We need a compact, thin air cylinder for the woodworking sanders our customers build. It clamps a part, pushes a brake pad or nudges a belt-tracking roller, so the stroke is only 5 mm. It may run up to 1 mm over, never under. At 6 bar it has to move a working load of 825 N outwards. Resin and dust make pads stick, so it also needs 400 N coming back. Supply can reach 10 bar. The rod often lies level with 4.5 kg on its tip and runs at up to 500 mm/s, with no outside damper. The machine keeps the pad from turning. Expect fine sanding dust and 5 to 50 °C.

It must fit machines already in the field. The bolt face is the SDA pattern: four holes on a 48 mm square, used either with M6 screws right through or with M8 screws into either end, plus a 38 mm locating recess, 5 mm deep, round the rod. Air comes through two G1/4 fittings on one side, with threaded studs up to 9 mm long. The rod end is a male M10 x 1.5, with 15 mm of thread for the customer's bracket besides a lock nut. The body can be 50 mm thick between its end faces and must pass a 70 x 80 mm window. Overall length with the rod in is 90 mm at most, and mass stays under 500 g.

We'd build about 3,000 a year. It's a mid-priced product: cost matters, but it has to last, and a customer should be able to change the seals with ordinary hand tools. We don't need position sensing now, but I'd like the body ready for 4 mm round cylinder switches later. Processes and suppliers are up to you.

## Design

**What the force and the bolt face leave for the bore**

The 825 N at 6 bar comes first. A 40 mm bore gives 1,257 mm² x 0.6 = 754 N, which is too little. A 50 mm bore gives 1,963 x 0.6 = 1,178 N, so the load takes 70% and the rest covers friction and back pressure. A 63 mm bore can't go in: the screw holes sit 33.9 mm from the axis, so a 6.8 mm hole reaches in to 30.5 mm, inside that bore's 31.5 mm radius. I take 50.

A spring return would save a port, but 400 N of spring leaves 1,178 - 400 = 778 N outwards, which misses. So air works both ways. With a 20 mm rod the return area is 1,649 mm², or 990 N.

The section follows from the bolts. An M6 cap head wants an 11 mm counterbore, and 48 + 11 + 1.5 mm of wall each side makes 62 mm. The holes are 6.8 mm through the middle and M8 from both ends, with 12 mm of thread behind each counterbore, so both ways of mounting work.

**Closing the ends without using the corners**

The mounting screws already own the corners, so there is no room for cover screws. Crimped covers can't be opened for new seals. A closed rear end would save a cover, but it leaves a blind bore, and I want to hone straight through. Each end therefore gets a loose cover held by a standard internal circlip.

The circlip for a 52 mm seat needs a 55 mm groove, which passes the counterbores with 0.9 mm of wall. The next size, with its 58 mm groove, would break into them. At 10 bar a cover carries up to π/4 x 52² x 1.0 = 2,124 N. The 2 mm lip outside the groove shears over π x 55 x 2 = 346 mm², about 6 MPa.

The barrel is 6063-T6. In steel it would weigh about 490 g alone, against 169 g. An extrusion suits it: one die gives the outline, the switch slots and a ridge for the ports, and 3,000 pieces use about 130 m of finished length. Milling the same outline from bar would repeat that work on every piece. The bore is honed, hard anodised and polished.

The ridge exists because of the fittings. A 9 mm stud needs 9.4 mm of full thread, the tap's lead takes 2 mm more, and the drilling goes to 13.5 mm. With 1 mm left over the cover seat, the port face lies 40.5 mm from the axis, 9.5 mm above the square section. Raising only a ridge keeps the rest light.

**Where the 43 mm go**

Lip, circlip and cover rim take 8 mm at each end. The cover spigots take 4.5 and 3.5 mm, the exposed rubber 1 mm twice, the stroke 5 and the piston 12. That adds up to 43 mm. The ports want nearly as much: each sits 11 mm from its end, which leaves 0.9 mm between its drilling and the circlip groove, and two 14 mm mouths then need 36 mm plus a wall between them.

Each port feeds its chamber through a 3 mm hole that opens beside a 46 mm spigot, so air gets in with the piston at the stop. At 500 mm/s the air in that hole moves at 1,963 x 500 / 7.07, about 140 m/s. At 6 bar that air weighs 8.3 kg/m³, so it costs at least 0.5 x 8.3 x 140² = 81 kPa, or 0.8 bar, which leaves 1,963 x 0.52 = 1,021 N outwards before friction and back pressure.

**Carrying 4.5 kg on a short rod**

This is the hard part of a thin cylinder. With the rod out, the tip is 49.2 mm ahead of the middle of the bush, so 44 N makes 2.2 N m. A bush 8 mm long is poor support for that alone: as a couple it would put at least 270 N on each edge. I add a POM guide band on the piston, 14.85 mm behind the bush. The band then takes 44 x 49.2 / 14.85 = 146 N, or 0.7 MPa, and the PTFE-lined brass bush takes 190 N, or 1.2 MPa. The piston body is 49.4 mm across and should stay off the bore.

The rod is C45, hard chromed. Its weakest section is the 7.7 mm relief behind the M10 thread: 1,963 N at 10 bar gives 42 MPa, and the hanging load adds 28 MPa in bending. The stud is 28 mm long, which leaves 23.1 mm of full thread, or 17.1 mm beside a 6 mm lock nut run back to the relief. The round rod can spin, which the brief allows. Spanner flats hold it while the nut is tightened.

The rod seal, with its wiper, sits outside the bush, so dust meets the seal first.

**Stopping inside a millimetre**

The load and the moving parts, about 4.66 kg at 0.5 m/s, carry 0.58 J. Adjustable air cushions need length that a 5 mm stroke doesn't have. I use a 2 mm NBR ring in each cover, standing 1 mm proud. For the front one I estimate 0.35 to 0.85 mm of squeeze and a peak of up to 5.8 kN, which puts 17 MPa on the circlip lip and 5,800 / 46.6 = 124 MPa on the rod's relief. Air still pushing through the squeeze adds to this: 1,178 N over 0.5 mm is another 0.6 J, so the true peak can be higher and has to be measured. At 10 bar the ring needs over 2 x (0.58 + 1.96) = 5.1 kN/mm to keep the piston off the spigot; whether it has that must be worked out from the rubber's data. If the rubber goes flush, the piston lands on the spigot's rim and its hub is still 0.3 mm clear of the rear cover.

A closed ring would seal off the middle of the piston, so each has a 4 mm gap that lets air in there. The front ring is 8 mm wide and covers 822 mm², which leaves 496 N to start back at 6 bar. The same ring at the rear would leave 685 N outwards, 140 N short of the load, which needs 825 / 0.6 = 1,375 mm² under air. The rear ring is therefore only 3 mm wide and covers 356 mm², so the rod starts out with (1,963 - 356) x 0.6 = 964 N. Both figures are before any air creeps under the rubber itself.

The narrow ring is of 90 Shore A rubber, against 70 in front, because in the softer grade its give could take the stroke past +1 mm. I reckon with a modulus of 21 MPa. Pulled back at 10 bar, the piston presses it with 1,649 / 356 = 4.6 MPa, and it gives 4.6 / 21 x 2 = 0.44 mm. Its stiffness is 21 x 356 / 2, about 3,740 N/mm, so 0.58 J squeezes it 0.56 mm with a peak of 2.1 kN. With 990 N of air still pulling, that becomes 0.88 mm and 3.3 kN. At 10 bar 1,649 N pulls and the same sum gives 1.15 mm, more than the 1 mm the ring stands proud: the piston would strike the spigot's rim with 0.58 + 1.65 - 1.87 = 0.36 J left. Rubber is stiffer at speed, so this peak has to be measured too, at 6 and at 10 bar. But the rear ring must change before release: to stop the piston short of the rim it needs over 2 x (0.58 + 1.65) = 4.5 kN/mm.

**Putting it together**

Covers, piston and rod are turned; bumpers and label are die-cut. Circlips, seals, O-rings, band, bush and nut are bought. There is no wiring, and the hoses belong to the machine.

The rear cover goes in first with its circlip. The piston is screwed and sealed on the rod, then slides in from the front, band first, which centres the seal. The front bore is relieved to 51.4 mm, so the 51.2 mm seal passes the air hole without being nicked, then closes to 50 on a 20 degree slope. The front cover slides over the rod, and its circlip closes the cylinder; lock nut and label come last. Changing seals needs spanners for the bracket, circlip pliers and a clean cover for the rod thread. The bumpers are bonded, so a worn one means scraping it out or changing the cover.

**Check against the brief**

- 825 N out at 6 bar: to be tested. Starting from the rubber there is 964 N, which leaves 139 N for friction; after it there is 1,178 N, or 1,021 N at 500 mm/s, before back pressure.
- 400 N back: to be tested. The worst point has 496 N, which leaves 96 N for friction; after it there is 990 N.
- 10 bar: at rest the lip sees 6 MPa and the rod 42 + 28 = 70 MPa, against yields of about 160 and 300 MPa. To be proof-tested, because the wall is only 1.0 mm under the ports, 0.9 mm between them and the circlip grooves, and 0.7 mm between the circlip grooves and the side switch grooves.
- Stroke 5 mm, +1/0: 5.0 mm between unloaded bumpers. I estimate under 0.5 mm of give at each end at 10 bar. To be tested, because the rubber's tolerances on thickness and hardness come on top. By estimate full-speed stops miss +1 mm even at 6 bar: the rear ring gives 0.88 mm and the front one at least 0.35 mm more. At 10 bar the rear ring alone gives its whole 1 mm. The rings must be stiffer, so that both together give no more than 1 mm.
- 4.5 kg at 500 mm/s: the bush carries 1.2 MPa and the band 0.7 MPa; their wear at that speed has to be checked against the suppliers' limits. At 6 bar the rear rubber takes the stop by estimate; at 10 bar it goes flush and the piston strikes the rear cover, unless the rubber proves stiffer at speed, so that ring must change. Speed, bumper life and the rod's relief under repeated stops are to be tested.
- Interfaces: met for the 48 mm square, M6 and M8, the 38 mm register (4 mm high), G1/4 with 9 mm studs, and M10 x 1.5. Longer studs won't go in.
- Size: met, with a 43 mm body, a 62 x 71.5 mm section and 80 mm overall.
- Mass under 500 g: about 430 g by estimate (body 169, covers 74, rod 96, piston 54, the rest about 40).
- Dust and 5 to 50 °C: NBR suits the temperature; wiper life in sanding dust is to be tested.
- Seal change: ordinary hand tools are enough, but fitting the front circlip past the boss is to be tested, because of the thin clearance given below.
- Later switches: the body has 4.1 mm slots. This piston has no magnet, so switches need a new piston. The slots' straight sides won't hold a round switch, so a clip is still to be designed.
- Cost: not costed.
- Life: not shown. The buyer has to name a number of strokes to test to.

Two more things to watch. The front circlip, squeezed for fitting, clears the 39 mm root of the register boss by only 0.25 mm a side, and its standard gives room for just 38 mm, so the supplier's lug size must be checked, and the boss's fillet cut back if the lugs are larger. And nothing but friction holds the rod once the air is off. That could free a clamped part or a brake with the belt running, so the data sheet must allow clamping and braking only on a machine that has air in reserve and a switch that stops the belt on falling pressure, while the reserve still holds. Both belong to the machine, like the valve, and its builder sizes the reserve to outlast the belt's run-down. Whether machines in the field have both is a question for the buyer, and the hazard stays open until that is answered.

design.py (build123d, millimetres) builds the pieces and their assembly, and ends with product, the parts list, where each made piece names the folder of its shop programs. Its other words: bodies: what moves as one, the first standing still; joins: how the copies of a body hold; joints: a tree, each at 0 in the pose drawn; flexible: thin and springy; stops: copies that meet at the end of a range; order: each copy with the way it comes from, and how far; show: about six seconds of the product at work; stands: false if it is held, hung or bolted down; mounted: what a wall, door or bench holds; part_of: the larger machine; yearly: how many are made in a year; spec: the ratings, loads, sizes and flows of such a product; drives: what moves each axis; tools: tool points with their payload.

FILE: design.py
"""Compact double-acting air cylinder bore 50, stroke 5, male rod end M10 x 1.5.

Each piece is built about its own Z axis, which lies along the bore.
"""
from math import pi, radians, tan

from build123d import *


BORE = 50
STROKE = 5
EDGE = 0.3  # broken edges of the turned pieces

# Extruded section of the body
WIDTH = 62
CORNER = 4
RIDGE_HEIGHT = 9.5
RIDGE_WIDTH = 20
RIDGE_FLANK = 30
SECTION_RADIUS = 0.4
SLOT_WIDTH = 4.1  # two radial slots for 4 mm cylinder switches
SLOT_ANGLE = 27.5
SLOT_FLOOR = 30
RIB_WIDTH = 2  # twin switch grooves in both sides and the underside
GROOVE_DEPTH = 2.8
GROOVE_MOUTH = 16.5
GROOVE_SPAN = 19
GROOVE_LIP = 1
GROOVE_HEEL = 1

# Machining of the body; the rear end has the same seat, groove and holes as the front
LENGTH = 43
END_CHAMFER = 0.4
SEAT_D = 52
SEAT_DEPTH = 8.2  # a cover's rim stops here while its circlip is fitted
SEAT_CHAMFER = 0.4
SEAT_LEAD, SEAT_LEAD_ANGLE = 0.6, 30  # takes the O-ring past the circlip groove
BORE_RELIEF_D, BORE_RELIEF_END = 51.4, 12.7  # the piston seal, 51.2 on its piston, passes the front feed hole untouched
BORE_LEAD_ANGLE = 20  # takes guide band and seal from the relief into the bore
CLIP_GROOVE_D, CLIP_GROOVE_WIDTH = 55, 2.2  # GB 893.1 groove for a 52 bore
LIP = 2  # body face to circlip groove
HOLE_SQUARE = 48  # SDA 50 mounting pattern
COUNTERBORE_D = 11  # takes an ISO 4762 M6 head
COUNTERBORE_DEPTH = 8.5
COUNTERBORE_CHAMFER = 0.3
MOUNT_THREAD_D, MOUNT_PITCH = 8, 1.25  # M8 from both ends
MOUNT_THREAD_DEPTH = 12
MOUNT_DRILL = 6.8  # M8 core, clears an M6 screw
PORT_FROM_END = 11
PORT_D, PORT_PITCH = 13.157, 1.337  # G1/4, ISO 228
PORT_DRILL = 11.8
PORT_THREAD_DEPTH = 11.4  # 9.4 of full thread for a fitting's stud of up to 9, then the 1.5 pitches of a form E tap's lead
PORT_DRILL_DEPTH = 13.5  # flat floor, 1 above the cover seat
PORT_MOUTH = 14
FEED_D = 3  # from each port into its chamber

# Both covers
COVER_D = 51.9  # 0.1 play in the seat
SPIGOT_D = 46  # air passes round it to the piston
FRONT_SPIGOT, REAR_SPIGOT = 4.5, 3.5  # their lengths
ORING_BORE, ORING_CORD = 49.5, 1.5
ORING_GROOVE_D = 49.6  # 20% squeeze
ORING_GROOVE_WIDTH = 2
RECESS_D = 42.1  # seat of the bumper
RECESS_DEPTH = 1

# Front cover
BOSS_D = 38  # SDA 50 register
BOSS_PROUD = 4
BOSS_CHAMFER = 0.5
BOSS_FILLET = 0.5  # 39 across at the face; the circlip, squeezed to 51.5, leaves 39.5 inside its lugs
MOUTH_D = 22.5
MOUTH_LENGTH = 2  # the wiper stays 1.7 behind the flats, and 0.7 with the rear bumper pressed flush
ROD_SEAL_D = 26  # groove of a 20 x 26 seal with wiper
ROD_SEAL_GROOVE = 4
THROAT_D = 20.6
THROAT_LENGTH = 1.2
BUSH_BORE, BUSH_D, BUSH_LENGTH = 20, 23, 8  # wrapped bush, size 2008, in a 23 H7 seat
BUSH_PRESS = 0.05

# Rear cover
WELL_D = 24  # room for the piston's hub
WELL_DEPTH = 4.3  # the hub stays clear with the bumper pressed flush

# Bumpers; each gives less than 0.5 at 10 bar, so the stroke under air stays within 5 +1/0
BUMPER_D, BUMPER_BORE, BUMPER_THICKNESS = 42, 26, 2  # NBR of 70 Shore A
REAR_BUMPER_BORE = 36  # NBR of 90 Shore A; covers less of the piston, so 964 N start the rod at 6 bar
BUMPER_GAP = 4  # lets air through to the middle of the piston

# Rod
ROD_D = 19.92  # 20 f8 once it carries 0.02 of chrome
ROD_PROUD = 9  # body face to shoulder, retracted
ROD_LEAD, ROD_LEAD_ANGLE = 1.5, 30
FLATS = 17  # 17 mm spanner
FLAT_LENGTH = 3
FLAT_RAMP_ANGLE = 45  # from each flat up to the running face
STUD_D, STUD_PITCH = 10, 1.5  # M10 x 1.5
STUD_LENGTH, STUD_CHAMFER = 28, 1.1
STUD_RELIEF_D, STUD_RELIEF = 7.7, 3.8  # diameter and width to DIN 76 B
TAIL_D, TAIL_PITCH = 10, 1  # M10 x 1, engaged 10.8 in the piston
TAIL_RELIEF_D, TAIL_RELIEF = 8.4, 2.5  # DIN 76 B
TAIL_CHAMFER = 0.7
RELIEF_ANGLE = 30
RELIEF_RADIUS = 0.6

# Piston
PISTON_D = 49.4  # rides on its guide band, 0.25 clear of the bore on the loaded side
PISTON_CHAMFER = 0.6
PILOT_D, PILOT_DEPTH = 20, 2  # centres the rod
HUB_D, HUB_LENGTH = 22, 4
HUB_FLAT_LENGTH = 3.8  # for the same spanner as the rod
SEAL_GROOVE_D, SEAL_GROOVE_WIDTH = 41, 3  # for a 50 x 41 piston seal
BAND_GROOVE_D, BAND_GROOVE_WIDTH = 46.9, 4.1  # for a 50 x 47 x 4 guide band, with 0.1 play in the bore
FRONT_LAND, MIDDLE_LAND = 2, 1.5  # ahead of the seal, and between seal and band

# Bought pieces
PISTON_SEAL_WIDTH, PISTON_SEAL_WAIST = 2.6, 1.6
PISTON_SEAL_SQUEEZE = 0.3  # at the bore and again at the groove's floor, 12% in all
BAND_WIDTH, BAND_THICKNESS = 4, 1.5  # 4.5 kg at the tip of the level, extended rod press it with 146 N, or 0.7 MPa
BAND_GAP, BAND_SCARF = 1.5, 45
ROD_SEAL_WIDTH = 3.7
ROD_SEAL_LIP = 0.8
ROD_SEAL_SQUEEZE = 0.25  # at each lip
CLIP_THICKNESS = 2  # GB 893.1, size 52, which goes in round a shaft of up to 38
CLIP_BACK = 4.7  # radial width opposite the gap
CLIP_OFFSET = 0.8  # the ring narrows toward its lugs
CLIP_LUG, CLIP_LUG_RADIUS, CLIP_HOLE = 6, 2.5, 3
CLIP_GAP = 13  # closes by 11 to pass the seat
CLIP_TURN = 15
NUT_FLATS, NUT_CORNERS, NUT_HEIGHT = 17, 19, 6  # DIN 936 M10
NUT_GAP = 6.5  # to the rod's shoulder
NUT_TURN = 26
LABEL_LENGTH, LABEL_WIDTH, LABEL_THICKNESS, LABEL_RADIUS = 27, 8, 0.1, 1
LABEL_FROM_FRONT, LABEL_FROM_MIDDLE = 2, 18.8

# Places along the bore, from the body's front face, with the rod retracted.
# Covers and circlips lie where the air seats them: outward, against the lips.
AXIS_HEIGHT = WIDTH / 2
RIDGE_TOP = WIDTH / 2 + RIDGE_HEIGHT
PORTS = (PORT_FROM_END, LENGTH - PORT_FROM_END)
COVER_DEPTH = LIP + CLIP_THICKNESS
CLIP_GROOVE_END = LIP + CLIP_GROOVE_WIDTH
RIM = SEAT_DEPTH - CLIP_GROOVE_END
FRONT_FLOOR, REAR_FLOOR = (RIM + spigot - RECESS_DEPTH for spigot in (FRONT_SPIGOT, REAR_SPIGOT))
BOSS_LENGTH = COVER_DEPTH + BOSS_PROUD
SEAL_START = MOUTH_LENGTH - BOSS_LENGTH
BUSH_START = SEAL_START + ROD_SEAL_GROOVE + THROAT_LENGTH
FRONT_STOP = COVER_DEPTH + FRONT_FLOOR + BUMPER_THICKNESS
REAR_STOP = LENGTH - COVER_DEPTH - REAR_FLOOR - BUMPER_THICKNESS
PISTON_FRONT = FRONT_STOP + STROKE
PISTON_LENGTH = REAR_STOP - PISTON_FRONT
SEAL_MIDDLE = FRONT_LAND + SEAL_GROOVE_WIDTH / 2
BAND_MIDDLE = FRONT_LAND + SEAL_GROOVE_WIDTH + MIDDLE_LAND + BAND_GROOVE_WIDTH / 2
ROD_LENGTH = ROD_PROUD + PISTON_FRONT + PILOT_DEPTH
TAIL_LENGTH = PISTON_LENGTH + HUB_LENGTH - PILOT_DEPTH
TIP = -ROD_PROUD - STUD_LENGTH

# Lead-ins; the front shoulder slopes at 45 degrees, which takes the cover's chamfer and lets the piston seal by
SEAT_LEAD_D = SEAT_D + 2 * SEAT_LEAD * tan(radians(SEAT_LEAD_ANGLE))
SHOULDER_START = SEAT_DEPTH - EDGE - (SEAT_D - COVER_D) / 2
SHOULDER_END = SHOULDER_START + (SEAT_D - BORE_RELIEF_D) / 2
BORE_START = BORE_RELIEF_END + (BORE_RELIEF_D - BORE) / 2 / tan(radians(BORE_LEAD_ANGLE))

FROM_BASE = (Align.CENTER, Align.CENTER, Align.MIN)


def rim(part, diameter, z):
    """The circular edges of that diameter at that height."""
    circles = part.edges().filter_by(GeomType.CIRCLE)
    return [e for e in circles if abs(2 * e.radius - diameter) < 1e-3 and abs(e.arc_center.Z - z) < 1e-3]


def body_outline():
    """Corners of the section without its grooves, anticlockwise; the ridge points to +Y."""
    half, short = WIDTH / 2, WIDTH / 2 - CORNER
    foot = RIDGE_WIDTH / 2 + RIDGE_HEIGHT * tan(radians(RIDGE_FLANK))
    right = [(short, -half), (half, -short), (half, short), (short, half), (foot, half), (RIDGE_WIDTH / 2, RIDGE_TOP)]
    return right + [(-x, y) for x, y in reversed(right)]


def body_section():
    """The outside of the extrusion, with its switch grooves and slots."""
    half, floor = WIDTH / 2, WIDTH / 2 - GROOVE_DEPTH
    with BuildSketch() as twin_groove:
        Polygon((floor, RIB_WIDTH / 2), (half, RIB_WIDTH / 2), (half, GROOVE_MOUTH / 2), (half - GROOVE_LIP, GROOVE_MOUTH / 2),
                (floor + GROOVE_HEEL, GROOVE_SPAN / 2), (floor, GROOVE_SPAN / 2), align=None)
        mirror(about=Plane.XZ)
    with BuildSketch() as section:
        Polygon(*body_outline(), align=None)
        with PolarLocations(0, 3, start_angle=180, angular_range=270):
            add(twin_groove.sketch, mode=Mode.SUBTRACT)
        with PolarLocations(SLOT_FLOOR, 2, start_angle=90 - SLOT_ANGLE, angular_range=2 * SLOT_ANGLE, endpoint=True):
            Rectangle(RIDGE_HEIGHT, SLOT_WIDTH, align=(Align.MIN, Align.CENTER), mode=Mode.SUBTRACT)
        fillet(section.vertices(), SECTION_RADIUS)
    return section.sketch


def make_body():
    """Extruded barrel; the front face is at z = 0."""
    section = body_section()
    with BuildPart() as body:
        with BuildSketch():
            Polygon(*body_outline(), align=None)
        extrude(amount=LENGTH)
        chamfer(body.edges().filter_by(Plane.XY), END_CHAMFER)
        extrude(section, amount=LENGTH, mode=Mode.INTERSECT)
        # Bore, with a cover seat and a circlip groove at each end, and the piston's lead-in at the front
        with BuildSketch(Plane.XZ):
            seat = [(SEAT_D / 2 + SEAT_CHAMFER, 0), (SEAT_D / 2, SEAT_CHAMFER), (SEAT_D / 2, LIP), (CLIP_GROOVE_D / 2, LIP),
                    (CLIP_GROOVE_D / 2, CLIP_GROOVE_END), (SEAT_LEAD_D / 2, CLIP_GROOVE_END), (SEAT_D / 2, CLIP_GROOVE_END + SEAT_LEAD)]
            front = seat + [(SEAT_D / 2, SHOULDER_START), (BORE_RELIEF_D / 2, SHOULDER_END), (BORE_RELIEF_D / 2, BORE_RELIEF_END), (BORE / 2, BORE_START)]
            rear = seat + [(SEAT_D / 2, SEAT_DEPTH), (BORE / 2 + EDGE, SEAT_DEPTH), (BORE / 2, SEAT_DEPTH + EDGE)]
            Polygon((0, 0), *front, *[(r, LENGTH - z) for r, z in reversed(rear)], (0, LENGTH), align=None)
        revolve(axis=Axis.Z, mode=Mode.SUBTRACT)
        # Mounting holes, counterbored and tapped from both ends
        with Locations(Plane.XY.reverse(), Plane.XY.offset(LENGTH)), GridLocations(HOLE_SQUARE, HOLE_SQUARE, 2, 2):
            CounterSinkHole(COUNTERBORE_D / 2, COUNTERBORE_D / 2 + COUNTERBORE_CHAMFER, COUNTERBORE_DEPTH, 90)
            Hole(MOUNT_THREAD_D / 2, COUNTERBORE_DEPTH + MOUNT_THREAD_DEPTH)
            Hole(MOUNT_DRILL / 2, LENGTH / 2)
        # Ports in the ridge, each with its feed hole
        with Locations(*[Plane((0, RIDGE_TOP, z), z_dir=(0, 1, 0)) for z in PORTS]):
            CounterSinkHole(PORT_D / 2, PORT_MOUTH / 2, PORT_THREAD_DEPTH, 90)
            Hole(PORT_DRILL / 2, PORT_DRILL_DEPTH)
            Hole(FEED_D / 2, RIDGE_TOP - BORE / 2 + 1)
    return body.part


def cover_disc(spigot):
    """What both covers share: rim, O-ring groove, spigot and bumper recess; the outer face is at z = 0."""
    height = RIM + spigot
    with BuildPart() as disc:
        Cylinder(COVER_D / 2, RIM, align=FROM_BASE)
        Cylinder(SPIGOT_D / 2, height, align=FROM_BASE)
        with BuildSketch(Plane.XZ), Locations((ORING_GROOVE_D / 2, RIM / 2)):
            Rectangle(ORING_CORD, ORING_GROOVE_WIDTH, align=(Align.MIN, Align.CENTER))
        revolve(axis=Axis.Z, mode=Mode.SUBTRACT)
        with Locations((0, 0, height)):
            Hole(RECESS_D / 2, RECESS_DEPTH)
        chamfer(rim(disc, COVER_D, 0) + rim(disc, COVER_D, RIM) + rim(disc, SPIGOT_D, height) + rim(disc, RECESS_D, height), EDGE)
    return disc.part


def make_front_cover():
    """Cover with the boss that carries the rod seal and the bush."""
    disc = cover_disc(FRONT_SPIGOT)
    with BuildPart() as cover:
        add(disc)
        with BuildSketch():
            Circle(BOSS_D / 2)
        extrude(amount=-BOSS_LENGTH)
        fillet(rim(cover, BOSS_D, 0), BOSS_FILLET)
        chamfer(rim(cover, BOSS_D, -BOSS_LENGTH), BOSS_CHAMFER)
        # Mouth, seal groove, throat and bush seat
        steps = [(MOUTH_D, -BOSS_LENGTH, SEAL_START), (ROD_SEAL_D, SEAL_START, SEAL_START + ROD_SEAL_GROOVE),
                 (THROAT_D, SEAL_START + ROD_SEAL_GROOVE, BUSH_START), (BUSH_D, BUSH_START, FRONT_FLOOR)]
        for diameter, start, end in steps:
            with Locations((0, 0, start)):
                Cylinder(diameter / 2, end - start, align=FROM_BASE, mode=Mode.SUBTRACT)
        chamfer(rim(cover, BUSH_D, FRONT_FLOOR) + rim(cover, MOUTH_D, -BOSS_LENGTH), EDGE)
    return cover.part


def make_rear_cover():
    """Closed cover with a well for the piston's hub"""
    disc = cover_disc(REAR_SPIGOT)
    with BuildPart() as cover:
        add(disc)
        with Locations((0, 0, RIM + REAR_SPIGOT)):
            Hole(WELL_D / 2, WELL_DEPTH)
    return cover.part


def threaded_end(diameter, length, relief_d, relief, tip):
    """(radius, distance from the shoulder) along a threaded end, from its relief to its tip."""
    ramp = (diameter - relief_d) / 2 / tan(radians(RELIEF_ANGLE))
    return [(relief_d / 2, 0), (relief_d / 2, relief - ramp), (diameter / 2, relief),
            (diameter / 2, length - tip), (diameter / 2 - tip, length)]


def make_rod():
    """Piston rod; the outer shoulder is at z = 0 and the outer end points to -Z."""
    stud = [(r, -s) for r, s in reversed(threaded_end(STUD_D, STUD_LENGTH, STUD_RELIEF_D, STUD_RELIEF, STUD_CHAMFER))]
    tail = [(r, ROD_LENGTH + s) for r, s in threaded_end(TAIL_D, TAIL_LENGTH, TAIL_RELIEF_D, TAIL_RELIEF, TAIL_CHAMFER)]
    lead = ROD_LEAD * tan(radians(ROD_LEAD_ANGLE))
    ramp_end = FLAT_LENGTH + (ROD_D - FLATS / 2) / tan(radians(FLAT_RAMP_ANGLE))
    with BuildPart() as rod:
        with BuildSketch(Plane.XZ):
            Polygon((0, -STUD_LENGTH), *stud, (ROD_D / 2 - lead, 0), (ROD_D / 2, ROD_LEAD), (ROD_D / 2, ROD_LENGTH),
                    *tail, (0, ROD_LENGTH + TAIL_LENGTH), align=None)
        revolve(axis=Axis.Z)
        fillet(rim(rod, STUD_RELIEF_D, 0) + rim(rod, TAIL_RELIEF_D, ROD_LENGTH), RELIEF_RADIUS)
        chamfer(rim(rod, ROD_D, ROD_LENGTH), EDGE)
        # Spanner flats, each with its ramp
        with BuildSketch(Plane.YZ):
            Polygon((FLATS / 2, 0), (ROD_D, 0), (ROD_D, ramp_end), (FLATS / 2, FLAT_LENGTH), align=None)
            mirror(about=Plane.YZ)
        extrude(amount=ROD_D, both=True, mode=Mode.SUBTRACT)
    return rod.part


def make_piston():
    """Piston with grooves for its seal and its guide band; its front face is at z = 0"""
    top = PISTON_LENGTH + HUB_LENGTH
    with BuildPart() as piston:
        Cylinder(PISTON_D / 2, PISTON_LENGTH, align=FROM_BASE)
        Cylinder(HUB_D / 2, top, align=FROM_BASE)
        with BuildSketch(Plane.XZ):
            for diameter, width, middle in ((SEAL_GROOVE_D, SEAL_GROOVE_WIDTH, SEAL_MIDDLE), (BAND_GROOVE_D, BAND_GROOVE_WIDTH, BAND_MIDDLE)):
                with Locations((diameter / 2, middle)):
                    Rectangle((BORE - diameter) / 2, width, align=(Align.MIN, Align.CENTER))
        revolve(axis=Axis.Z, mode=Mode.SUBTRACT)
        with Locations(Plane.XY.reverse()):
            CounterBoreHole(TAIL_D / 2, PILOT_D / 2, PILOT_DEPTH, top)
        chamfer(rim(piston, PISTON_D, 0) + rim(piston, PISTON_D, PISTON_LENGTH), PISTON_CHAMFER)
        chamfer(rim(piston, PILOT_D, 0) + rim(piston, HUB_D, top) + rim(piston, TAIL_D, PILOT_DEPTH) + rim(piston, TAIL_D, top), EDGE)
        # Spanner flats on the hub
        with BuildSketch(Plane.XY.offset(top)), Locations((0, FLATS), (0, -FLATS)):
            Rectangle(HUB_D, FLATS)
        extrude(amount=-HUB_FLAT_LENGTH, mode=Mode.SUBTRACT)
    return piston.part


def make_bumper(bore=BUMPER_BORE):
    """Open rubber ring"""
    with BuildPart() as bumper:
        with BuildSketch():
            Circle(BUMPER_D / 2)
            Circle(bore / 2, mode=Mode.SUBTRACT)
            Rectangle(BUMPER_GAP, BUMPER_D, align=(Align.CENTER, Align.MIN), mode=Mode.SUBTRACT)
        extrude(amount=BUMPER_THICKNESS)
    return bumper.part


def make_label():
    """Self-adhesive type label, blank."""
    with BuildPart() as label:
        with BuildSketch():
            RectangleRounded(LABEL_LENGTH, LABEL_WIDTH, LABEL_RADIUS)
        extrude(amount=LABEL_THICKNESS)
    return label.part


def make_circlip():
    """Internal retaining ring as it sits in its groove, with the gap toward +Y."""
    lug_x = CLIP_GAP / 2 + CLIP_LUG_RADIUS
    lug_y = ((CLIP_GROOVE_D / 2 - CLIP_LUG + CLIP_LUG_RADIUS) ** 2 - lug_x ** 2) ** 0.5
    with BuildPart() as clip:
        with BuildSketch():
            Circle(CLIP_GROOVE_D / 2)
            with Locations((0, CLIP_OFFSET)):
                Circle(CLIP_GROOVE_D / 2 - CLIP_BACK + CLIP_OFFSET, mode=Mode.SUBTRACT)
            with Locations((lug_x, lug_y), (-lug_x, lug_y)):
                Circle(CLIP_LUG_RADIUS)
                Rectangle(2 * CLIP_LUG_RADIUS, CLIP_LUG_RADIUS, align=(Align.CENTER, Align.MIN))
                Circle(CLIP_HOLE / 2, mode=Mode.SUBTRACT)
            Rectangle(CLIP_GAP, CLIP_GROOVE_D, align=(Align.CENTER, Align.MIN), mode=Mode.SUBTRACT)
        extrude(amount=CLIP_THICKNESS)
    return clip.part


def make_cover_o_ring():
    """O-ring at its free size"""
    with BuildPart() as ring:
        Torus((ORING_BORE + ORING_CORD) / 2, ORING_CORD / 2)
    return ring.part


def make_piston_seal():
    """Narrow double-acting seal at its free size: two beads on a springy waist"""
    inner = SEAL_GROOVE_D / 2 - PISTON_SEAL_SQUEEZE + PISTON_SEAL_WIDTH / 2
    outer = BORE / 2 + PISTON_SEAL_SQUEEZE - PISTON_SEAL_WIDTH / 2
    with BuildPart() as seal:
        with BuildSketch(Plane.XZ):
            with Locations((inner, 0), (outer, 0)):
                Circle(PISTON_SEAL_WIDTH / 2)
            with Locations(((inner + outer) / 2, 0)):
                Rectangle(outer - inner, PISTON_SEAL_WAIST)
        revolve(axis=Axis.Z)
    return seal.part


def make_guide_band():
    """Split wear ring as it lies in its groove, with the scarf cut toward +Y"""
    with BuildPart() as band:
        Cylinder(BAND_GROOVE_D / 2 + BAND_THICKNESS, BAND_WIDTH)
        Hole(BAND_GROOVE_D / 2)
        with BuildSketch(Plane.XZ):
            Rectangle(BAND_GAP, 3 * BAND_WIDTH, rotation=BAND_SCARF)
        extrude(amount=-BORE, mode=Mode.SUBTRACT)
    return band.part


def make_rod_seal():
    """U-cup with a wiper lip at its free size; the heel is at z = 0 and the cup opens toward the air at +Z."""
    rod, wall = BUSH_BORE / 2, ROD_SEAL_D / 2
    lip, squeeze, width = ROD_SEAL_LIP, ROD_SEAL_SQUEEZE, ROD_SEAL_WIDTH
    with BuildPart() as seal:
        with BuildSketch(Plane.XZ):
            Polygon((rod - squeeze, -lip), (rod + lip, -lip), (MOUTH_D / 2, 0), (wall, 0), (wall + squeeze, width - lip), (wall, width),
                    (wall - lip, width), ((rod + wall) / 2, width / 2), (rod + lip, width), (rod, width), (rod - squeeze, width - lip),
                    (rod + squeeze, lip), align=None)
        revolve(axis=Axis.Z)
    return seal.part


def make_bush():
    """Brass bush; its PTFE lining and butt joint are left out"""
    with BuildPart() as bush:
        Cylinder((BUSH_D + BUSH_PRESS) / 2, BUSH_LENGTH, align=FROM_BASE)
        Hole(BUSH_BORE / 2)
        chamfer(bush.edges().filter_by(Plane.XY), EDGE)
    return bush.part


def make_lock_nut():
    """Thin hexagon nut, chamfered 30 degrees on both faces."""
    corner, face = NUT_CORNERS / 2, NUT_FLATS / 2 - EDGE
    drop = (corner - face) * tan(radians(30))
    with BuildPart() as nut:
        with BuildSketch(Plane.XZ):
            Polygon((STUD_D / 2, 0), (face, 0), (corner, drop), (corner, NUT_HEIGHT - drop), (face, NUT_HEIGHT), (STUD_D / 2, NUT_HEIGHT), align=None)
        revolve(axis=Axis.Z)
        with BuildSketch():
            RegularPolygon(NUT_FLATS / 2, 6, major_radius=False)
        extrude(amount=NUT_HEIGHT, mode=Mode.INTERSECT)
        chamfer(rim(nut, STUD_D, 0) + rim(nut, STUD_D, NUT_HEIGHT), EDGE)
    return nut.part


def from_front(x, turn=0):
    """A place on the bore, x behind the front face, with the piece's Z toward the rear and its Y up."""
    return Location((x, 0, AXIS_HEIGHT), (90, 90, turn))


def from_rear(x):
    """A place on the bore, x ahead of the rear face, with the piece's Z toward the front and its Y up."""
    return Location((LENGTH - x, 0, AXIS_HEIGHT), (90, -90, 0))


if __name__ == "__main__":
    bumper, circlip, o_ring = make_bumper(), make_circlip(), make_cover_o_ring()
    label_place = Location((LABEL_FROM_FRONT + LABEL_LENGTH / 2, -LABEL_FROM_MIDDLE - LABEL_WIDTH / 2, WIDTH))
    assembly = Compound(children=[
        from_front(0) * make_body(),  # Body-1
        from_front(COVER_DEPTH) * make_front_cover(),  # Front cover-1
        from_rear(COVER_DEPTH) * make_rear_cover(),  # Rear cover-1
        from_front(LIP, CLIP_TURN) * circlip,  # Circlip-1
        from_rear(LIP) * circlip,  # Circlip-2
        from_front(COVER_DEPTH + RIM / 2) * o_ring,  # Cover O-ring-1
        from_rear(COVER_DEPTH + RIM / 2) * o_ring,  # Cover O-ring-2
        from_front(COVER_DEPTH + FRONT_FLOOR) * bumper,  # Bumper-1
        from_rear(COVER_DEPTH + REAR_FLOOR) * make_bumper(REAR_BUMPER_BORE),  # Rear bumper-1
        from_front(COVER_DEPTH + BUSH_START) * make_bush(),  # Bush-1
        from_front(COVER_DEPTH + SEAL_START) * make_rod_seal(),  # Rod seal-1
        from_front(-ROD_PROUD) * make_rod(),  # Rod-1
        from_front(PISTON_FRONT) * make_piston(),  # Piston-1
        from_front(PISTON_FRONT + SEAL_MIDDLE) * make_piston_seal(),  # Piston seal-1
        from_front(PISTON_FRONT + BAND_MIDDLE) * make_guide_band(),  # Guide band-1
        from_front(-ROD_PROUD - NUT_GAP - NUT_HEIGHT, NUT_TURN) * make_lock_nut(),  # Lock nut-1
        label_place * make_label(),  # Label-1
    ])

FORWARD, BACKWARD = [-1, 0, 0], [1, 0, 0]

# Air at the rear port pushes the rod out, air at the front port pulls it back (990 N at 6 bar).
# The machine supplies the regulator, the 5/2 valve and the stop circuit; the cylinder has no electrics.
# To clamp or brake, the machine also needs reserve air and a switch that stops the belt on falling pressure.
WORK_BAR, TOP_BAR = 6, 10
PUSH, TOP_PUSH = (round(bar / 10 * pi * BORE ** 2 / 4) for bar in (WORK_BAR, TOP_BAR))
LOAD_RATIO = 0.7

product = {
    "name": "Compact air cylinder",
    "yearly": 3000,
    "part_of": "woodworking sander",
    "stands": False,
    "mounted": ["Body-1"],
    "pieces": {
        "Body": {"folder": "body", "material": "aluminium 6063-T6", "finish": "natural hard anodised aluminium"},
        "Front cover": {"folder": "front_cover", "material": "aluminium 6061-T6", "finish": "natural anodised aluminium"},
        "Rear cover": {"folder": "rear_cover", "material": "aluminium 6061-T6", "finish": "natural anodised aluminium"},
        "Piston": {"folder": "piston", "material": "aluminium 6061-T6", "finish": "aluminium",
                   "threads": [{"male": False, "d": TAIL_D, "pitch": TAIL_PITCH, "from": [0, 0, PILOT_DEPTH], "to": [0, 0, PILOT_DEPTH + TAIL_LENGTH]}]},
        "Rod": {"folder": "rod", "material": "steel C45", "finish": "chrome",
                "threads": [{"male": True, "d": STUD_D, "pitch": STUD_PITCH, "from": [0, 0, -STUD_LENGTH], "to": [0, 0, -STUD_RELIEF]},
                            {"male": True, "d": TAIL_D, "pitch": TAIL_PITCH, "from": [0, 0, ROD_LENGTH + TAIL_RELIEF], "to": [0, 0, ROD_LENGTH + TAIL_LENGTH]}]},
        "Bumper": {"folder": "bumper", "material": "rubber NBR", "finish": "black rubber"},
        "Rear bumper": {"folder": "rear_bumper", "material": "rubber NBR", "finish": "black rubber"},
        "Label": {"folder": "label", "material": "PET", "finish": "white plastic"},
        "Circlip": {"bought": "internal circlip GB 893.1 52 x 2", "material": "spring steel", "finish": "grey phosphated steel", "grams": 8.5, "flexible": True},
        "Cover O-ring": {"bought": f"ORING {ORING_BORE}x{ORING_CORD}", "material": "rubber NBR", "finish": "black rubber"},
        "Piston seal": {"bought": "double-acting pneumatic piston seal 50 x 41, NBR", "material": "rubber NBR", "finish": "black rubber", "grams": 1.9},
        "Guide band": {"bought": "split piston guide band 50 x 47 x 4, POM", "material": "acetal (POM)", "finish": "white plastic", "grams": 1.3, "flexible": True},
        "Rod seal": {"bought": "pneumatic rod lip seal with wiper 20 x 26, NBR", "material": "rubber NBR", "finish": "black rubber", "grams": 0.9},
        "Bush": {"bought": "wrapped plain bush 20 x 23 x 8, brass with PTFE lining", "material": "brass", "finish": "brass", "grams": 6.3},
        "Lock nut": {"bought": "thin hexagon nut DIN 936 M10", "material": "steel", "finish": "nickel", "grams": 8,
                     "threads": [{"male": False, "d": STUD_D, "pitch": STUD_PITCH, "from": [0, 0, 0], "to": [0, 0, NUT_HEIGHT]}]},
    },
    # The lock nut is loose on its thread until it is tightened against the machine's part; here it moves with the rod
    "bodies": {"barrel": ["Body-1"], "rod": ["Rod-1", "Piston-1", "Piston seal-1", "Guide band-1", "Lock nut-1"]},
    "joins": [
        ["Bush-1", "Front cover-1", "press"],
        ["Circlip-1", "Body-1", "snap"],
        ["Circlip-2", "Body-1", "snap"],
        ["Bumper-1", "Front cover-1", "glue"],
        ["Rear bumper-1", "Rear cover-1", "glue"],
        ["Piston-1", "Rod-1", "glue"],  # screwed home with 15 N m; anaerobic sealant locks the thread and makes it airtight
        ["Label-1", "Body-1", "glue"],
    ],
    # Air drives the slide; the round rod also turns all round in its bush, and nothing drives or keys that.
    "joints": [{"name": "stroke", "type": "turn-slide", "on": "barrel", "moves": "rod", "at": [0, 0, AXIS_HEIGHT], "axis": FORWARD, "range": [0, STROKE]}],
    "stops": [{"joint": "stroke.slide", "at": 0, "between": ["Piston-1", "Rear bumper-1"]},
              {"joint": "stroke.slide", "at": STROKE, "between": ["Piston-1", "Bumper-1"]}],
    "drives": [{"joint": "stroke.slide", "by": ["Body-1", "Piston-1"], "rated": PUSH, "peak": TOP_PUSH, "speed": 500, "brake": False}],
    "tools": [{"on": "Rod-1", "at": [TIP, 0, AXIS_HEIGHT], "payload_kg": 4.5}],
    "order": [
        {"put": ["Body-1"]},
        {"group": "rear cover", "steps": [
            {"put": ["Rear cover-1"]},
            {"put": ["Cover O-ring-2"], "from": FORWARD, "travel": 10},
            {"put": ["Rear bumper-1"], "from": FORWARD, "travel": 10}]},
        {"put": ["@rear cover"], "from": BACKWARD, "travel": 20},
        {"put": ["Circlip-2"], "from": BACKWARD, "travel": 10},
        {"group": "piston and rod", "steps": [
            {"put": ["Rod-1"]},
            {"put": ["Piston-1"], "from": BACKWARD, "travel": 20},
            {"put": ["Piston seal-1"], "from": BACKWARD, "travel": 18},
            {"put": ["Guide band-1"], "from": BACKWARD, "travel": 15}]},
        {"put": ["@piston and rod"], "from": FORWARD, "travel": 40},  # greased; the band enters first and centres the seal
        {"group": "front cover", "steps": [
            {"put": ["Front cover-1"]},
            {"put": ["Bush-1"], "from": BACKWARD, "travel": 15},
            {"put": ["Rod seal-1"], "from": FORWARD, "travel": 10},
            {"put": ["Cover O-ring-1"], "from": BACKWARD, "travel": 10},
            {"put": ["Bumper-1"], "from": BACKWARD, "travel": 10}]},
        {"put": ["@front cover"], "from": FORWARD, "travel": 55},
        {"put": ["Circlip-1"], "from": FORWARD, "travel": 45},
        {"put": ["Lock nut-1"], "from": FORWARD, "travel": 25},
        {"put": ["Label-1"], "from": [0, 0, 1], "travel": 15},
    ],
    "show": [{"move": {"stroke.slide": to}, "seconds": seconds} for to, seconds in ((STROKE, 0.7), (STROKE, 0.5), (0, 0.8))] * 3,
    "spec": {
        "grams": 430,
        "size": [LENGTH - TIP, WIDTH, WIDTH + RIDGE_HEIGHT],
        "mates": [["Body-1", "G1/4"], ["Body-1", f"holes {HOLE_SQUARE}"], ["Body-1", "M8"], ["Rod-1", "M10x1.5"]],
        "work": [{"drive": "stroke.slide", "by": "fluid", "out": "stroke.slide", "travel": STROKE, "newtons": round(LOAD_RATIO * PUSH), "rated": PUSH}],
        "loads": [{"in": "Body-1", "bar": TOP_BAR}, {"joint": "stroke.slide", "newtons": TOP_PUSH}],
        # One passage from each port into its own chamber; the piston seal parts the two.
        "flows": [{"of": "air", "bar": TOP_BAR, "in": [x, 0, AXIS_HEIGHT + RIDGE_TOP - 2], "out": [x, 0, AXIS_HEIGHT - (BORE + SPIGOT_D) / 4], "bore": FEED_D}
                  for x in PORTS],
    },
}
